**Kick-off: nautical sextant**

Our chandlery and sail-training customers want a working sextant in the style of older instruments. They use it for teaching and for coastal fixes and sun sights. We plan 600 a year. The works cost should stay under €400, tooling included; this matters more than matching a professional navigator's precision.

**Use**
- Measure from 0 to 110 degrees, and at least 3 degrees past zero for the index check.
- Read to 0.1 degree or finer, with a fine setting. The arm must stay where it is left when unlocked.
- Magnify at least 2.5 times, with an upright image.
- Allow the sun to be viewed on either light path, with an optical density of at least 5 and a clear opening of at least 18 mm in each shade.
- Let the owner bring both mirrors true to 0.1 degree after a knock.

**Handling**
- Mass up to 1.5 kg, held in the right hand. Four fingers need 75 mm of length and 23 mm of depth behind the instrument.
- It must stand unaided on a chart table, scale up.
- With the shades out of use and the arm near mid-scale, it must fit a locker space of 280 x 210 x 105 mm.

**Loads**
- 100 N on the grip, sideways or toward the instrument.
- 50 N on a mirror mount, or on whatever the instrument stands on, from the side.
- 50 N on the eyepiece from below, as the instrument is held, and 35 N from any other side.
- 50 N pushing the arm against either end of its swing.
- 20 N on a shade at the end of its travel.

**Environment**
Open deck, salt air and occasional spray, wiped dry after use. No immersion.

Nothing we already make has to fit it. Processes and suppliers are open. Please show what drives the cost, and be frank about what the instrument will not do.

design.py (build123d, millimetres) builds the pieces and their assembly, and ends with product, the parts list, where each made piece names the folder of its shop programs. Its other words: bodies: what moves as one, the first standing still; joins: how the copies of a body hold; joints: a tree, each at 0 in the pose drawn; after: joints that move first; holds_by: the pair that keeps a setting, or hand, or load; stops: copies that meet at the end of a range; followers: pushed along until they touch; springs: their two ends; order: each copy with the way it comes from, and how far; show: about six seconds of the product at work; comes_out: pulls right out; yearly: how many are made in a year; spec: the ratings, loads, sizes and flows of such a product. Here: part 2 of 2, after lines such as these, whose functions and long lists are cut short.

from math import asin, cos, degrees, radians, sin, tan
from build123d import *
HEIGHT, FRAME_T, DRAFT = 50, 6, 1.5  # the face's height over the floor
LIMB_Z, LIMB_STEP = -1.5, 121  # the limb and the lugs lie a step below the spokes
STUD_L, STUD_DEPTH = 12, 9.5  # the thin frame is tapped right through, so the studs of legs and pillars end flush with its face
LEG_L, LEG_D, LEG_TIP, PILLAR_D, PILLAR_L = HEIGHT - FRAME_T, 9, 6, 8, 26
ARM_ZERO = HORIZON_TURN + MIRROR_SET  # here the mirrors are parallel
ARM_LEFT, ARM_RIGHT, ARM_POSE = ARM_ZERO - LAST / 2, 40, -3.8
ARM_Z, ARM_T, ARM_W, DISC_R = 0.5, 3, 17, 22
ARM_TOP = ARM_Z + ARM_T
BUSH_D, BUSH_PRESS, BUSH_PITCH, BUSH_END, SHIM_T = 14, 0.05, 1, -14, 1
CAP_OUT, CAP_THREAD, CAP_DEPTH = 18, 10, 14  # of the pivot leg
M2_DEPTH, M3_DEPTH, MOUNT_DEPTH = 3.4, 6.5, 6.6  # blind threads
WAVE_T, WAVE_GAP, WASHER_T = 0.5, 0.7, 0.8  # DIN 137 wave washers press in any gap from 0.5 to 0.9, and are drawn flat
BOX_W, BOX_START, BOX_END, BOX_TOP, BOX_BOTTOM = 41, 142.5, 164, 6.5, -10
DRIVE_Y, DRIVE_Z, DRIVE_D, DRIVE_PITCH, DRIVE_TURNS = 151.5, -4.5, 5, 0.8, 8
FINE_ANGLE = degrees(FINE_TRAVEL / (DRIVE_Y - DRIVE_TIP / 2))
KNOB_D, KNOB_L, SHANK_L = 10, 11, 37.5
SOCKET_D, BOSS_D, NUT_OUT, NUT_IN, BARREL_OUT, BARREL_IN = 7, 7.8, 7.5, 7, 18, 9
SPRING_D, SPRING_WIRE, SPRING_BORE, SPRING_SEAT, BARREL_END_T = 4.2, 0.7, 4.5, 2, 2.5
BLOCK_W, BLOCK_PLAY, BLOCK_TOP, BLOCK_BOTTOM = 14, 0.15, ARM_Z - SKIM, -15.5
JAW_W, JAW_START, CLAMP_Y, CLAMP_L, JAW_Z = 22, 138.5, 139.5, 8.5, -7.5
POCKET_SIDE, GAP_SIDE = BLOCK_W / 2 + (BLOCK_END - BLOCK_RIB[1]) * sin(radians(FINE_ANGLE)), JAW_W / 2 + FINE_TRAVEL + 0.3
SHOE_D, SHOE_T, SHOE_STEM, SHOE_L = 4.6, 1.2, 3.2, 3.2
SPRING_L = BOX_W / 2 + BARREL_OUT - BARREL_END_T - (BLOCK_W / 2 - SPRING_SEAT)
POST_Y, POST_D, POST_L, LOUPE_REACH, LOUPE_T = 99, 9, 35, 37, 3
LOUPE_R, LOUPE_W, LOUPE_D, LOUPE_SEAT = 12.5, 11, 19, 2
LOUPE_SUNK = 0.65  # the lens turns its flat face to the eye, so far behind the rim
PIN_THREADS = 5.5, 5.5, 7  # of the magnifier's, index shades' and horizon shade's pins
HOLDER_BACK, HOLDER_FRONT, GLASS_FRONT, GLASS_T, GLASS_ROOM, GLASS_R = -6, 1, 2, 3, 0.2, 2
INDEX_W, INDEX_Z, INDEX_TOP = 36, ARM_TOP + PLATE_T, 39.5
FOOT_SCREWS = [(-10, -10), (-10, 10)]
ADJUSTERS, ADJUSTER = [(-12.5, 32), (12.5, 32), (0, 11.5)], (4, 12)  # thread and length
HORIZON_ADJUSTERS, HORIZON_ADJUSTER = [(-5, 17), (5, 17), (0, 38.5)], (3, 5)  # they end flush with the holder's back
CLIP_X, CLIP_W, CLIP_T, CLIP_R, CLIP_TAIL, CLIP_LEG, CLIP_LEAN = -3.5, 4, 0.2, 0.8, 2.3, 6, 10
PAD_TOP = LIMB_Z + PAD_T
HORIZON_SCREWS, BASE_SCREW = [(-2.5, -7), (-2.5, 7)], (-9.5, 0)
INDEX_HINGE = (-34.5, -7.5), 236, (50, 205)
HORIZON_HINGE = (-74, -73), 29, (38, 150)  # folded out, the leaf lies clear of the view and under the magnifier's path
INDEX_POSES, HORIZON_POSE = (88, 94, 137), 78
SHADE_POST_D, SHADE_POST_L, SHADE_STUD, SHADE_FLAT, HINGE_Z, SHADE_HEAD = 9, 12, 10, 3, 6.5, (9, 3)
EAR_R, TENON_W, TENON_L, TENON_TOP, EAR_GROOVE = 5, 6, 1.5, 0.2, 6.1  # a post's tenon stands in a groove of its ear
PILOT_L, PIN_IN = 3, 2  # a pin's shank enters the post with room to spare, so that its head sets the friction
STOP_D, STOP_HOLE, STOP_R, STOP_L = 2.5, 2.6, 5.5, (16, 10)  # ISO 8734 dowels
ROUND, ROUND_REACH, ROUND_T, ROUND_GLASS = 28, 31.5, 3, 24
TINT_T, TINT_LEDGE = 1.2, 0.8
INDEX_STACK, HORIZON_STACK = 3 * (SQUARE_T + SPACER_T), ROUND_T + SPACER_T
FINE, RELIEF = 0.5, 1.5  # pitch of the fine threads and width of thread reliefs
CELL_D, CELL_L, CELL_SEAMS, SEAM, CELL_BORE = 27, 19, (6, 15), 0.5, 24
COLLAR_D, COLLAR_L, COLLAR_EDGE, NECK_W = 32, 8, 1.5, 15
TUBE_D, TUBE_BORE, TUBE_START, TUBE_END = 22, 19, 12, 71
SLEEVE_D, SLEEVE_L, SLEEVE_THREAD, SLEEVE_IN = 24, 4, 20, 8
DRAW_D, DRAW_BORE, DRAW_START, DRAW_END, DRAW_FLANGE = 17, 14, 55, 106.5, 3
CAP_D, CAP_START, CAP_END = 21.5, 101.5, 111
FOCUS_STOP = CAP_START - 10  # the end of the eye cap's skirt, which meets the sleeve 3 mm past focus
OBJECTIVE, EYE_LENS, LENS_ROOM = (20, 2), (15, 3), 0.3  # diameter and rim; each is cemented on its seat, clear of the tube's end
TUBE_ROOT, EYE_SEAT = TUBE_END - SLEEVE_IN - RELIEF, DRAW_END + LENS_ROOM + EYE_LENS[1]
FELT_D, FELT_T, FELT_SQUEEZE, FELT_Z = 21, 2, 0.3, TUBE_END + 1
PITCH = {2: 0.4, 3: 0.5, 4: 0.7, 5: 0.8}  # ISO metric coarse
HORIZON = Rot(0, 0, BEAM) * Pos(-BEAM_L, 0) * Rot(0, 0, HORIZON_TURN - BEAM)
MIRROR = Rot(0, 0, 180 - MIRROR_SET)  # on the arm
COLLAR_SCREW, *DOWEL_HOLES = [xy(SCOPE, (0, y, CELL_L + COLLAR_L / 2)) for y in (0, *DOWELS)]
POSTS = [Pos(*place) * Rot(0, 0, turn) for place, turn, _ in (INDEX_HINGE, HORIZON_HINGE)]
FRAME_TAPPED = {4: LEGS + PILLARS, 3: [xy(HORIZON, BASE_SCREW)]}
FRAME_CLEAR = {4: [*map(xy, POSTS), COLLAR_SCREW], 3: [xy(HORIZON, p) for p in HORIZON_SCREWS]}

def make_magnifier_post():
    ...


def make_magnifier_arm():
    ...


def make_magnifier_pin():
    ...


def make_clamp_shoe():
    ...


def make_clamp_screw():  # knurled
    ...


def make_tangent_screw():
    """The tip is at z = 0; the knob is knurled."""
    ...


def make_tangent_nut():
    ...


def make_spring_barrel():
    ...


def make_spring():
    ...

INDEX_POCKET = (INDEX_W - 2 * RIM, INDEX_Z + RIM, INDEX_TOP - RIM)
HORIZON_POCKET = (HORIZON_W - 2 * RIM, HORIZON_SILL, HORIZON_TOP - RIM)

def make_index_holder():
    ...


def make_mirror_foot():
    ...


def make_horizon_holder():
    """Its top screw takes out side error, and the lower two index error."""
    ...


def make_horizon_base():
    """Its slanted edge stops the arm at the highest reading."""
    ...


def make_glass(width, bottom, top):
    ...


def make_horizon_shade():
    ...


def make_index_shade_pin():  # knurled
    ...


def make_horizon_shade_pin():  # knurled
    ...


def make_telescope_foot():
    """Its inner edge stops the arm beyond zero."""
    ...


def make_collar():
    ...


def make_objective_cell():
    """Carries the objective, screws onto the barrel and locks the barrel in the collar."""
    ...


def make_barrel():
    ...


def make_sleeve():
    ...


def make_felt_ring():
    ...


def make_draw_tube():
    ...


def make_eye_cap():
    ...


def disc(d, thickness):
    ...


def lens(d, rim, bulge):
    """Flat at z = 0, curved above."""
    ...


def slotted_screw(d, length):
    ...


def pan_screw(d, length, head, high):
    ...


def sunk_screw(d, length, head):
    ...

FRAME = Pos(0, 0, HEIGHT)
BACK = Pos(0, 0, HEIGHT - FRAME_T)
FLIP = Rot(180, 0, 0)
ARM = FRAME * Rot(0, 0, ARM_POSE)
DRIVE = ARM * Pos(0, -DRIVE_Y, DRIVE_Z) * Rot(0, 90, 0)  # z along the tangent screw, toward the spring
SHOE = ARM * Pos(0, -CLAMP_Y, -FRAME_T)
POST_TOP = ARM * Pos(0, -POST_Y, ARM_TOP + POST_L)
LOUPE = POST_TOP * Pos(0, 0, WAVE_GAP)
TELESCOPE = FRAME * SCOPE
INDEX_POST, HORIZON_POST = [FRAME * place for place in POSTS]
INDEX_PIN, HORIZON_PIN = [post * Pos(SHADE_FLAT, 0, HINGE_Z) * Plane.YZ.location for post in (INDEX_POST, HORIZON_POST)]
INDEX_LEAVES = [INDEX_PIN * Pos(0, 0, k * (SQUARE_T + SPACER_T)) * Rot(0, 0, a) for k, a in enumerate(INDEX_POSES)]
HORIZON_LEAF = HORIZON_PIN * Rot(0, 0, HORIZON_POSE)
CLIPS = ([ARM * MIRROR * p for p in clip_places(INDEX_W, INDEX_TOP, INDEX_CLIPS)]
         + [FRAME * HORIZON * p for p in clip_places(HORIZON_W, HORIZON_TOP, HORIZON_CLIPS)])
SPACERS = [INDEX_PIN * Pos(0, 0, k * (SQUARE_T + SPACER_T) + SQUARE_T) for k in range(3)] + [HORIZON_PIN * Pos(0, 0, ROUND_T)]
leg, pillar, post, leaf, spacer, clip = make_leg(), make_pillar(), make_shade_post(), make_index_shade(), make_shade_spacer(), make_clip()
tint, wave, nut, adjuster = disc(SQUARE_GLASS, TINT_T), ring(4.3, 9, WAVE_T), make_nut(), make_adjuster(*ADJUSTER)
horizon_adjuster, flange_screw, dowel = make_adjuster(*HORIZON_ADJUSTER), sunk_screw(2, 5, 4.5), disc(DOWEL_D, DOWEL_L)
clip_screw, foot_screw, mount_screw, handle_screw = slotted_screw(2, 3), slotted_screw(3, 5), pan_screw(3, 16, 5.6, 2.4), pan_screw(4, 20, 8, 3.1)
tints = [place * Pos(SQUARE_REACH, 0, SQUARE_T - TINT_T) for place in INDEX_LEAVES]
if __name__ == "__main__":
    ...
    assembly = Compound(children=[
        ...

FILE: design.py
        SHOE * make_clamp_shoe(),  # Clamp shoe-1
        SHOE * Pos(0, 0, -SHOE_L - CLAMP_L) * FLIP * make_clamp_screw(),  # Clamp screw-1
        DRIVE * FLIP * Pos(0, 0, BOX_W / 2) * make_tangent_nut(),  # Tangent nut-1
        DRIVE * FLIP * Pos(0, 0, BLOCK_W / 2) * make_tangent_screw(),  # Tangent screw-1

        DRIVE * Pos(0, 0, BLOCK_W / 2 - SPRING_SEAT) * make_spring(),  # Return spring-1
        DRIVE * Pos(0, 0, BOX_W / 2) * make_spring_barrel(),  # Spring barrel-1
        POST_TOP * Pos(0, 0, -POST_L) * make_magnifier_post(),  # Magnifier post-1
        ARM * Pos(0, -POST_Y, ARM_Z) * FLIP * sunk_screw(3, 8, 6.7),  # Post screw-1
        LOUPE * Pos(0, 0, -WAVE_T) * wave,  # Wave washer-1
        LOUPE * make_magnifier_arm(),  # Magnifier arm-1
        LOUPE * Pos(0, LOUPE_REACH, LOUPE_T - LOUPE_SUNK) * FLIP * lens(LOUPE_D, 1, 2),  # Magnifier lens-1
        POST_TOP * make_magnifier_pin(),  # Magnifier pin-1
        ARM * MIRROR * Pos(0, 0, ARM_TOP) * make_mirror_foot(),  # Mirror foot-1
        *[ARM * MIRROR * Pos(*p, INDEX_Z) * foot_screw for p in FOOT_SCREWS],  # Foot screw
        ARM * MIRROR * make_index_holder(),  # Index holder-1
        ARM * MIRROR * make_glass(*INDEX_POCKET),  # Index mirror-1
        *[ARM * MIRROR * Pos(GLASS_FRONT - GLASS_T, *p) * Rot(0, -90, 0) * adjuster for p in ADJUSTERS],  # Adjusting screw
        FRAME * HORIZON * Pos(0, 0, LIMB_Z) * make_horizon_base(),  # Horizon base-1
        FRAME * HORIZON * Pos(*BASE_SCREW, PAD_TOP) * slotted_screw(3, 10),  # Base screw-1
        FRAME * HORIZON * make_horizon_holder(),  # Horizon holder-1
        FRAME * HORIZON * make_glass(*HORIZON_POCKET),  # Horizon glass-1
        *[FRAME * HORIZON * Pos(GLASS_FRONT - GLASS_T, *p) * Rot(0, -90, 0) * horizon_adjuster for p in HORIZON_ADJUSTERS],  # Horizon adjuster
        *[place * clip for place in CLIPS],  # Clip
        *[place * Pos(0, 0, CLIP_T) * clip_screw for place in CLIPS],  # Clip screw
        *[BACK * Pos(*p) * FLIP * mount_screw for p in FRAME_CLEAR[3]],  # Mount screw
        *[place * post for place in (INDEX_POST, HORIZON_POST)],  # Shade post
        *[BACK * place * FLIP * nut for place in POSTS],  # Post nut
        INDEX_PIN * Pos(0, -STOP_R, INDEX_STACK - 0.1 - STOP_L[0]) * disc(STOP_D, STOP_L[0]),  # Index stop pin-1
        *[place * leaf for place in INDEX_LEAVES],  # Index shade
        tints[0] * tint,  # Dark glass-1
        tints[1] * tint,  # Green glass-1
        tints[2] * tint,  # Amber glass-1
        *[place * spacer for place in SPACERS],  # Shade spacer
        INDEX_PIN * Pos(0, 0, INDEX_STACK) * wave,  # Wave washer-2
        INDEX_PIN * Pos(0, 0, -PIN_IN) * make_index_shade_pin(),  # Index shade pin-1
        HORIZON_PIN * Pos(0, -STOP_R, HORIZON_STACK - 0.1 - STOP_L[1]) * disc(STOP_D, STOP_L[1]),  # Horizon stop pin-1
        HORIZON_LEAF * make_horizon_shade(),  # Horizon shade-1
        HORIZON_LEAF * Pos(ROUND_REACH, 0, ROUND_T - TINT_T) * disc(ROUND_GLASS, TINT_T),  # Grey glass-1
        HORIZON_PIN * Pos(0, 0, HORIZON_STACK) * wave,  # Wave washer-3

        HORIZON_PIN * Pos(0, 0, -PIN_IN) * make_horizon_shade_pin(),  # Horizon shade pin-1
        FRAME * Pos(0, 0, LIMB_Z) * make_telescope_foot(),  # Telescope foot-1
        *[BACK * Pos(*p) * dowel for p in DOWEL_HOLES],  # Collar dowel
        BACK * Pos(*COLLAR_SCREW) * FLIP * pan_screw(4, 16, 8, 3.1),  # Collar screw-1
        TELESCOPE * make_collar(),  # Collar-1
        TELESCOPE * make_barrel(),  # Barrel-1
        TELESCOPE * Pos(0, 0, TUBE_START - LENS_ROOM) * FLIP * lens(*OBJECTIVE, 0.8),  # Objective-1
        TELESCOPE * make_objective_cell(),  # Objective cell-1
        TELESCOPE * make_sleeve(),  # Sleeve-1
        TELESCOPE * Pos(0, 0, FELT_Z) * make_felt_ring(),  # Felt ring-1
        TELESCOPE * make_draw_tube(),  # Draw tube-1
        TELESCOPE * Pos(0, 0, EYE_SEAT) * FLIP * lens(*EYE_LENS, -1.4),  # Eye lens-1
        TELESCOPE * make_eye_cap(),  # Eye cap-1
    ])


ANTIQUE = "#8c8780 antique brass"  # brass and bronze alike are darkened, rubbed back and lacquered


def at(place, *point):
    return list((place * Pos(*point)).position) if point else list(place.position)


def way(place, *direction):
    return list((place * Pos(*direction)).position - place.position)

def thread(male, d, start, end, pitch=None):
    """A thread between two points, or two heights on the piece's axis."""
    start, end = [list(p) if isinstance(p, (tuple, list)) else [0, 0, p] for p in (start, end)]
    return {"male": male, "d": d, "pitch": pitch or PITCH[d], "from": start, "to": end}


def made(name, material="brass C360", finish=ANTIQUE, **more):
    return {name: {"folder": name.lower().replace(" ", "_"), "material": material, "finish": finish, **more}}


def bought(name, what, material=None, finish=ANTIQUE, **more):
    return {name: {"bought": what, "finish": finish, **({"material": material} if material else {}), **more}}


def copies(name, *numbers):
    return [f"{name}-{n}" for n in numbers]


def one(*names):
    return [f"{name}-1" for name in names]


def put(names, place, direction, travel=30):
    return {"put": names if isinstance(names, list) else [names], "from": way(place, *direction), "travel": travel}


X, Y, Z, LEFT, FRONT, BELOW = (1, 0, 0), (0, 1, 0), (0, 0, 1), (-1, 0, 0), (0, -1, 0), (0, 0, -1)
SHEET, STAINLESS, DARK = "brass C260", ("stainless steel 304", "stainless steel"), {"inside": "blackened brass"}
TINTS = ["Dark glass", "Green glass", "Amber glass"]
FINE_TURN = 180 * DRIVE_TURNS
HORIZON_IN, HORIZON_OUT = [end - HORIZON_POSE for end in HORIZON_HINGE[2]]
INDEX_IN = {f"index shade {k + 1}": INDEX_HINGE[2][0] - a for k, a in enumerate(INDEX_POSES)}

product = {
    "name": "Brass vernier sextant, 8 inch",
    "yearly": 600,
    "pieces": {
        **made("Frame", "phosphor bronze", threads=[thread(False, d, (*p, 0), (*p, -FRAME_T)) for d in (3, 4) for p in FRAME_TAPPED[d]]),
        **made("Scale", "nickel silver", "nickel silver"),
        **made("Leg", threads=[thread(False, 4, 0, -STUD_DEPTH)]),
        **made("Pivot leg", threads=[thread(False, BUSH_D, 0, -CAP_THREAD, BUSH_PITCH)]),
        **made("Pillar", threads=[thread(False, 4, 0, -STUD_DEPTH), thread(False, 4, -PILLAR_L, STUD_DEPTH - PILLAR_L)]),
        **made("Handle", "rosewood", "rosewood"),
        **made("Pivot bush", "phosphor bronze", "phosphor bronze", threads=[thread(True, BUSH_D, -FRAME_T, BUSH_END, BUSH_PITCH)]),
        **made("Index arm", SHEET),
        **made("Pivot"),
        **made("Vernier", "nickel silver", "nickel silver"),
        **made("Housing", threads=[thread(False, SOCKET_D, (BOX_W / 2, -DRIVE_Y, DRIVE_Z), (POCKET_SIDE, -DRIVE_Y, DRIVE_Z), FINE)]),
        **made("Drag spring", "stainless spring steel 301", "stainless steel", flexible=True),
        **made("Clamp block", threads=[thread(False, 4, (0, -CLAMP_Y, BLOCK_BOTTOM), (0, -CLAMP_Y, JAW_Z))]),
        **made("Clamp shoe", finish="brass"),
        **made("Clamp screw", threads=[thread(True, 4, 0, -CLAMP_L)]),
        **made("Tangent nut", threads=[thread(False, DRIVE_D, NUT_OUT, -NUT_IN)]),
        **made("Tangent screw", "phosphor bronze", "#3c3c3e blackened bronze", threads=[thread(True, DRIVE_D, 3, SHANK_L - 2)]),
        **made("Return spring", "stainless steel 304", "stainless steel"),
        **made("Spring barrel", threads=[thread(True, SOCKET_D, 0, -BARREL_IN, FINE)]),
        **made("Magnifier post", threads=[thread(False, 3, POST_L, POST_L - M3_DEPTH)]),
        **made("Magnifier arm", SHEET),
        **made("Magnifier pin", threads=[thread(True, 3, 0, -PIN_THREADS[0])]),
        **made("Mirror foot", SHEET),
        **made("Index holder"),
        **made("Horizon base", SHEET),
        **made("Horizon holder"),
        **made("Clip", "stainless spring steel 301", "blackened steel", flexible=True),
        **made("Shade post", threads=[thread(True, 4, -TENON_L, -SHADE_STUD), thread(False, 3, (SHADE_FLAT - PILOT_L, 0, HINGE_Z), (-SHADE_POST_D / 2, 0, HINGE_Z))]),
        **made("Index shade", SHEET),
        **made("Shade spacer", "phosphor bronze", "phosphor bronze"),
        **made("Index shade pin", threads=[thread(True, 3, 0, -PIN_THREADS[1])]),
        **made("Horizon shade", SHEET),
        **made("Horizon shade pin", threads=[thread(True, 3, 0, -PIN_THREADS[2])]),
        **made("Telescope foot", SHEET),
        **made("Collar", threads=[thread(False, TUBE_D, CELL_L, CELL_L + COLLAR_L, FINE)]),
        **made("Barrel", **DARK, threads=[thread(True, TUBE_D, TUBE_START, CELL_L + COLLAR_L, FINE), thread(False, SLEEVE_THREAD, TUBE_END, TUBE_END - SLEEVE_IN, FINE)]),
        **made("Objective cell", **DARK, threads=[thread(False, TUBE_D, CELL_L, TUBE_START, FINE)]),
        **made("Sleeve", threads=[thread(True, SLEEVE_THREAD, TUBE_END, TUBE_END - SLEEVE_IN, FINE)]),
        **made("Felt ring", "felt", "black felt"),
        **made("Draw tube", **DARK, threads=[thread(True, DRAW_D, CAP_START, DRAW_END, FINE)]),
        **made("Eye cap", threads=[thread(False, DRAW_D, CAP_START, DRAW_END, FINE)]),
        **bought("Stud", "ROD M4x12", "brass"),
        **bought("Handle screw", "ISO7045 M4x20", *STAINLESS),
        **bought("Mount screw", "ISO7045 M3x16", *STAINLESS),
        **bought("Collar screw", "ISO7045 M4x16", *STAINLESS),
        **bought("Flange screw", "ISO10642 M2x5", *STAINLESS),
        **bought("Pivot screw", "ISO7045 M3x6", *STAINLESS),
        **bought("Post screw", "ISO10642 M3x8", *STAINLESS),
        **bought("Post nut", "ISO4032 M4", *STAINLESS),
        **bought("Pivot wave washer", "DIN137 M6", *STAINLESS),
        **bought("Wave washer", "DIN137 M4", *STAINLESS),
        **bought("Pivot shim", "shim ring 6 x 12 x 1, stainless, DIN 988", *STAINLESS),
        **bought("Pivot washer", "large washer ISO7093 M3, 9 x 0.8", "brass"),
        **bought("Collar dowel", "hardened dowel pin 2.5 m6 x 16, stainless, ISO 8734", "stainless steel 420", "stainless steel"),
        **bought("Index stop pin", "hardened dowel pin 2.5 m6 x 16, stainless, ISO 8734", "stainless steel 420", "stainless steel"),
        **bought("Horizon stop pin", "hardened dowel pin 2.5 m6 x 10, stainless, ISO 8734", "stainless steel 420", "stainless steel"),
        **bought("Housing screw", "slotted pan head screw ISO1580 M3 x 6", "brass", threads=[thread(True, 3, 0, -6)]),
        **bought("Foot screw", "slotted pan head screw ISO1580 M3 x 5", "brass", threads=[thread(True, 3, 0, -5)]),
        **bought("Base screw", "slotted pan head screw ISO1580 M3 x 10", "brass", threads=[thread(True, 3, 0, -10)]),
        **bought("Clip screw", "slotted pan head screw ISO1580 M2 x 3", "brass", threads=[thread(True, 2, 0, -3)]),
        **bought("Drag spring screw", "slotted pan head screw ISO1580 M2 x 3", "brass", threads=[thread(True, 2, 0, -3)]),
        **bought("Adjusting screw", "set screw with nylon tip M4 x 12, socket 2, with locking patch", "stainless steel 304", "blackened steel", threads=[thread(True, 4, 1, ADJUSTER[1])]),
        **bought("Horizon adjuster", "set screw with nylon tip M3 x 5, socket 1.5, with locking patch", "stainless steel 304", "blackened steel", threads=[thread(True, 3, 0.75, HORIZON_ADJUSTER[1])]),
        **bought("Index mirror", "mirror glass 31 x 29 x 3, back-silvered", "glass", "chrome"),
        **bought("Horizon glass", "glass 19 x 26 x 3, silvered up to 10.5 from its lower edge", "glass", "clear"),
        **bought("Magnifier lens", "singlet lens 19 mm, plano-convex, f 45 mm", "glass", "clear"),
        **bought("Objective", "singlet lens 20 mm, plano-convex, f 125 mm", "glass", "clear"),
        **bought("Eye lens", "singlet lens 15 mm, plano-concave, f -40 mm", "glass", "clear"),
        **bought("Dark glass", "filter glass 22 x 1.2, neutral, density 3", "glass", "#22262a glass"),
        **bought("Green glass", "filter glass 22 x 1.2, green, density 1.5", "glass", "#24403a glass"),
        **bought("Amber glass", "filter glass 22 x 1.2, amber, density 1", "glass", "#96703c glass"),
        **bought("Grey glass", "solar filter glass 24 x 1.2, neutral, density 5", "glass", "#22262a glass"),  # for the sun in the direct view
    },
    "bodies": {
        "frame": ["Frame-1"],
        "arm": one("Index arm", "Pivot", "Pivot wave washer", "Pivot shim", "Pivot washer", "Pivot screw", "Vernier", "Housing", "Drag spring", "Tangent nut", "Return spring", "Spring barrel",
                   "Magnifier post", "Post screw", "Wave washer", "Magnifier pin", "Mirror foot", "Index holder", "Index mirror")
        + copies("Flange screw", 1, 2) + copies("Housing screw", 1, 2) + copies("Drag spring screw", 1, 2) + copies("Foot screw", 1, 2)
        + copies("Adjusting screw", 1, 2, 3) + copies("Clip", 1, 2, 3, 4) + copies("Clip screw", 1, 2, 3, 4),
        "block": one("Clamp block", "Clamp shoe"),
        "clamp screw": one("Clamp screw"),
        "tangent screw": one("Tangent screw"),
        "magnifier": one("Magnifier arm", "Magnifier lens"),
        **{f"index leaf {k}": [f"Index shade-{k}", f"{tint}-1"] for k, tint in enumerate(TINTS, 1)},
        "horizon leaf": one("Horizon shade", "Grey glass"),
        "draw tube": one("Draw tube", "Eye lens", "Eye cap"),
    },
    "joins": [
        [*one("Scale", "Frame"), "glue"],  # epoxy with glass beads, which set the bond line
        *[[name, "Frame-1", "press"] for name in ["Pivot bush-1", *copies("Collar dowel", 1, 2)]],
        [*one("Tangent nut", "Housing"), "solder"],  # soft solder, as is the next
        [*one("Index holder", "Mirror foot"), "solder"],
        [*one("Magnifier lens", "Magnifier arm"), "glue"],
        [*one("Objective", "Objective cell"), "glue"],
        [*one("Eye lens", "Eye cap"), "glue"],
        *[[f"{tint}-1", f"Index shade-{k}", "glue"] for k, tint in enumerate(TINTS, 1)],
        [*one("Grey glass", "Horizon shade"), "glue"],
        *[[name, "Frame-1", "glue"] for name in copies("Stud", 1, 2, 3, 4)],  # threadlocker, which the fixed screws, nuts and magnifier pin get too
        ["Index stop pin-1", "Shade post-1", "glue"],  # retaining compound, as is the next
        ["Horizon stop pin-1", "Shade post-2", "glue"],
    ],
    "joints": [
        # The drag spring keeps the unclamped arm where it is left; the clamp then locks it. The magnifier turns outward to pass the horizon glass.
        {"name": "index", "type": "hinge", "on": "frame", "moves": "arm", "at": at(FRAME), "axis": Z, "range": [ARM_LEFT - ARM_POSE, ARM_RIGHT - ARM_POSE],
         "after": {"clamp": 180, "magnifier": 180}, "holds_by": one("Drag spring", "Frame")},
        # The tangent screw works four turns each way; the rest of its range, and of the clamp screw's beyond half a turn, unscrews it.
        {"name": "tangent", "type": "screw", "on": "arm", "moves": "tangent screw", "at": at(DRIVE), "axis": way(DRIVE, *Z), "pitch": DRIVE_PITCH,
         "range": [-360 * ((BOX_W - BLOCK_W) / 2 + NUT_OUT) / DRIVE_PITCH, FINE_TURN], "comes_out": True},
        # Clamped, the block stands on the limb and it is the arm that moves; here the block swings on the arm
        {"name": "fine", "type": "hinge", "on": "arm", "moves": "block", "at": at(FRAME), "axis": Z, "range": [-FINE_ANGLE, FINE_ANGLE]},
        {"name": "clamp", "type": "screw", "on": "block", "moves": "clamp screw", "at": at(SHOE), "axis": BELOW, "pitch": PITCH[4], "range": [0, 360 * CLAMP_L / PITCH[4]], "comes_out": True},
        {"name": "magnifier", "type": "hinge", "on": "arm", "moves": "magnifier", "at": at(LOUPE), "axis": Z, "holds_by": one("Wave washer", "Magnifier arm")},
        *[{"name": f"index shade {k}", "type": "hinge", "on": "frame", "moves": f"index leaf {k}", "at": at(place), "axis": way(place, *Z),
           "range": [end - pose for end in INDEX_HINGE[2]], "holds_by": [f"Shade spacer-{k}", f"Index shade-{k}"]}
          for k, place, pose in zip((1, 2, 3), INDEX_LEAVES, INDEX_POSES)],
        {"name": "horizon shade", "type": "hinge", "on": "frame", "moves": "horizon leaf", "at": at(HORIZON_PIN), "axis": way(HORIZON_PIN, *Z),
         "range": [HORIZON_IN, HORIZON_OUT], "holds_by": ["Shade spacer-4", "Horizon shade-1"]},
        {"name": "focus", "type": "turn-slide", "on": "frame", "moves": "draw tube", "at": at(TELESCOPE, 0, 0, TUBE_END), "axis": way(TELESCOPE, *Z),
         "range": [TUBE_END + SLEEVE_L - FOCUS_STOP, TUBE_END - SLEEVE_IN - DRAW_START - DRAW_FLANGE], "holds_by": one("Felt ring", "Draw tube")},
    ],
    "stops": [
        {"joint": "index", "at": ARM_LEFT - ARM_POSE, "between": one("Index arm", "Horizon base")},
        {"joint": "index", "at": ARM_RIGHT - ARM_POSE, "between": one("Index arm", "Telescope foot")},
        *[{"joint": "fine", "at": end, "between": one("Clamp block", "Housing")} for end in (-FINE_ANGLE, FINE_ANGLE)],
        *[{"joint": f"index shade {k}", "at": end - pose, "between": [f"Index shade-{k}", "Index stop pin-1"]}
          for k, pose in enumerate(INDEX_POSES, 1) for end in INDEX_HINGE[2]],
        *[{"joint": "horizon shade", "at": end, "between": one("Horizon shade", "Horizon stop pin")} for end in (HORIZON_IN, HORIZON_OUT)],
    ],
    "followers": [{"joint": "fine", "between": one("Clamp block", "Tangent screw"), "toward": -1}],
    "springs": [{"copy": "Return spring-1", "from": ["block", at(DRIVE, 0, 0, BLOCK_W / 2 - SPRING_SEAT)], "to": ["arm", at(DRIVE, 0, 0, BLOCK_W / 2 - SPRING_SEAT + SPRING_L)]}],
    "order": [
        {"put": ["Frame-1"]},
        put(one("Scale", "Pivot bush") + copies("Collar dowel", 1, 2), FRAME, Z),
        put(copies("Stud", 1, 2, 3, 4), FRAME, BELOW),
        put(copies("Leg", 1, 2) + copies("Pillar", 1, 2), FRAME, BELOW),
        {"group": "arm", "steps": [{"put": ["Index arm-1"]}, put("Magnifier post-1", ARM, Z), put(one("Pivot", "Post screw"), ARM, BELOW),
                                   put(copies("Flange screw", 1, 2), ARM, BELOW)]},
        put("@arm", ARM, Z),
        *[put(name, ARM, BELOW, 60) for name in one("Pivot wave washer", "Pivot shim", "Pivot washer", "Pivot screw", "Pivot leg")],
        {"group": "clamp", "steps": [{"put": ["Clamp block-1"]}, {"put": ["Clamp shoe-1"], "path": [[0, 0, 2.5], way(ARM, 0, 20, 0)]}, put("Clamp screw-1", ARM, BELOW)]},
        put("@clamp", ARM, FRONT, 40),
        put("Vernier-1", ARM, Z),
        {"group": "housing", "steps": [{"put": ["Housing-1"]}, put("Tangent nut-1", ARM, LEFT)]},
        put("@housing", ARM, FRONT),
        put(copies("Housing screw", 1, 2), ARM, Z),
        put("Drag spring-1", ARM, BELOW),
        put(copies("Drag spring screw", 1, 2), ARM, BELOW),
        put("Tangent screw-1", ARM, LEFT, 40),
        *[put(name, ARM, X, 40) for name in one("Return spring", "Spring barrel")],
        {"group": "index mount", "steps": [{"put": ["Mirror foot-1"]}, put("Index holder-1", ARM, Z)]},
        put("@index mount", ARM, Z),
        put(copies("Foot screw", 1, 2), ARM, Z, 50),
        put(copies("Adjusting screw", 1, 2, 3), ARM * MIRROR, LEFT),
        put("Index mirror-1", ARM * MIRROR, X),
        *[put(f"{name}-{k + 1}", CLIPS[k], Z, 12) for k in range(4) for name in ("Clip", "Clip screw")],
        {"group": "horizon glass", "steps": [{"put": ["Horizon holder-1"]}, put(copies("Horizon adjuster", 1, 2, 3), HORIZON, LEFT), put("Horizon glass-1", HORIZON, X),
                                             *[put(f"{name}-{k + 1}", CLIPS[k], Z, 12) for k in range(4, 8) for name in ("Clip", "Clip screw")]]},
        put(one("Horizon base", "Telescope foot"), FRAME, Z),
        put("Base screw-1", FRAME, Z),
        put("@horizon glass", FRAME, Z, 50),
        put("Collar-1", FRAME, Z, 50),
        put(copies("Mount screw", 1, 2) + one("Collar screw"), FRAME, BELOW),
        *[{"group": f"leaf {k}", "steps": [{"put": [f"Index shade-{k}"]}, put(f"{tint}-1", INDEX_PIN, Z)]} for k, tint in enumerate(TINTS, 1)],
        {"group": "index shades", "steps": [{"put": ["Shade post-1"]}, *[put(name, INDEX_PIN, Z) for name in (
            "Index stop pin-1", "@leaf 1", "Shade spacer-1", "@leaf 2", "Shade spacer-2", "@leaf 3", "Shade spacer-3", "Wave washer-2", "Index shade pin-1")]]},
        put("@index shades", FRAME, Z, 60),
        {"group": "horizon shade", "steps": [{"put": ["Shade post-2"]}, *[put(name, HORIZON_PIN, Z) for name in (
            "Horizon stop pin-1", "Horizon shade-1", "Grey glass-1", "Shade spacer-4", "Wave washer-3", "Horizon shade pin-1")]]},
        put("@horizon shade", FRAME, Z, 60),
        put(copies("Post nut", 1, 2), FRAME, BELOW),
        put("Barrel-1", TELESCOPE, Z),
        {"group": "objective", "steps": [{"put": ["Objective cell-1"]}, put("Objective-1", TELESCOPE, Z)]},
        {"put": ["@objective"], "path": [way(TELESCOPE, 0, 0, -10), [0, 0, 40]]},
        {"group": "eyepiece", "steps": [{"put": ["Eye cap-1"]}, put("Eye lens-1", TELESCOPE, BELOW)]},
        {"group": "draw", "steps": [{"put": ["Sleeve-1"]}, put("Felt ring-1", TELESCOPE, Z), put("Draw tube-1", TELESCOPE, BELOW, 60), put("@eyepiece", TELESCOPE, Z)]},
        put("@draw", TELESCOPE, Z),
        *[put(name, ARM, Z) for name in one("Wave washer", "Magnifier arm", "Magnifier lens", "Magnifier pin")],
        put("Handle-1", FRAME, BELOW),
        put(copies("Handle screw", 1, 2), FRAME, BELOW),
    ],
    "spec": {"grams": 1300, "loads": [  # a hand or a knock on what stands out, a finger on the leaves
        *[{"on": "Handle-1", "newtons": 100, "way": w} for w in (X, Z)],
        {"on": "Eye cap-1", "newtons": 50, "way": Y},
        {"on": "Eye cap-1", "newtons": 35},  # 5 N m about the handle, at which it turns in the hand
        *[{"on": name, "newtons": 50, "way": w} for name, w in (("Tangent screw-1", BELOW), ("Leg-1", X), ("Index holder-1", X), ("Horizon holder-1", X))],
        {"on": "Magnifier arm-1", "newtons": 20},
        {"joint": "index", "newtons": 50},
        *[{"joint": name, "newtons": 20} for name in ("index shade 3", "horizon shade")],
    ]},
    "show": [
        {"move": {"magnifier": 180, "clamp": 180, "focus.slide": -13, "horizon shade": HORIZON_IN, **INDEX_IN}, "seconds": 1.2},
        {"move": {"index": ARM_ZERO - ARM_POSE}, "seconds": 1.2},  # index check on the sun
        {"move": {"horizon shade": HORIZON_OUT}, "seconds": 0.4},
        {"move": {"index": -25}, "seconds": 1.5},
        {"move": {"clamp": 0}, "seconds": 0.5},
        {"move": {"tangent": FINE_TURN, "index": -25 - FINE_ANGLE}, "seconds": 1.5},  # the block stands on the limb and the arm creeps
    ],
}
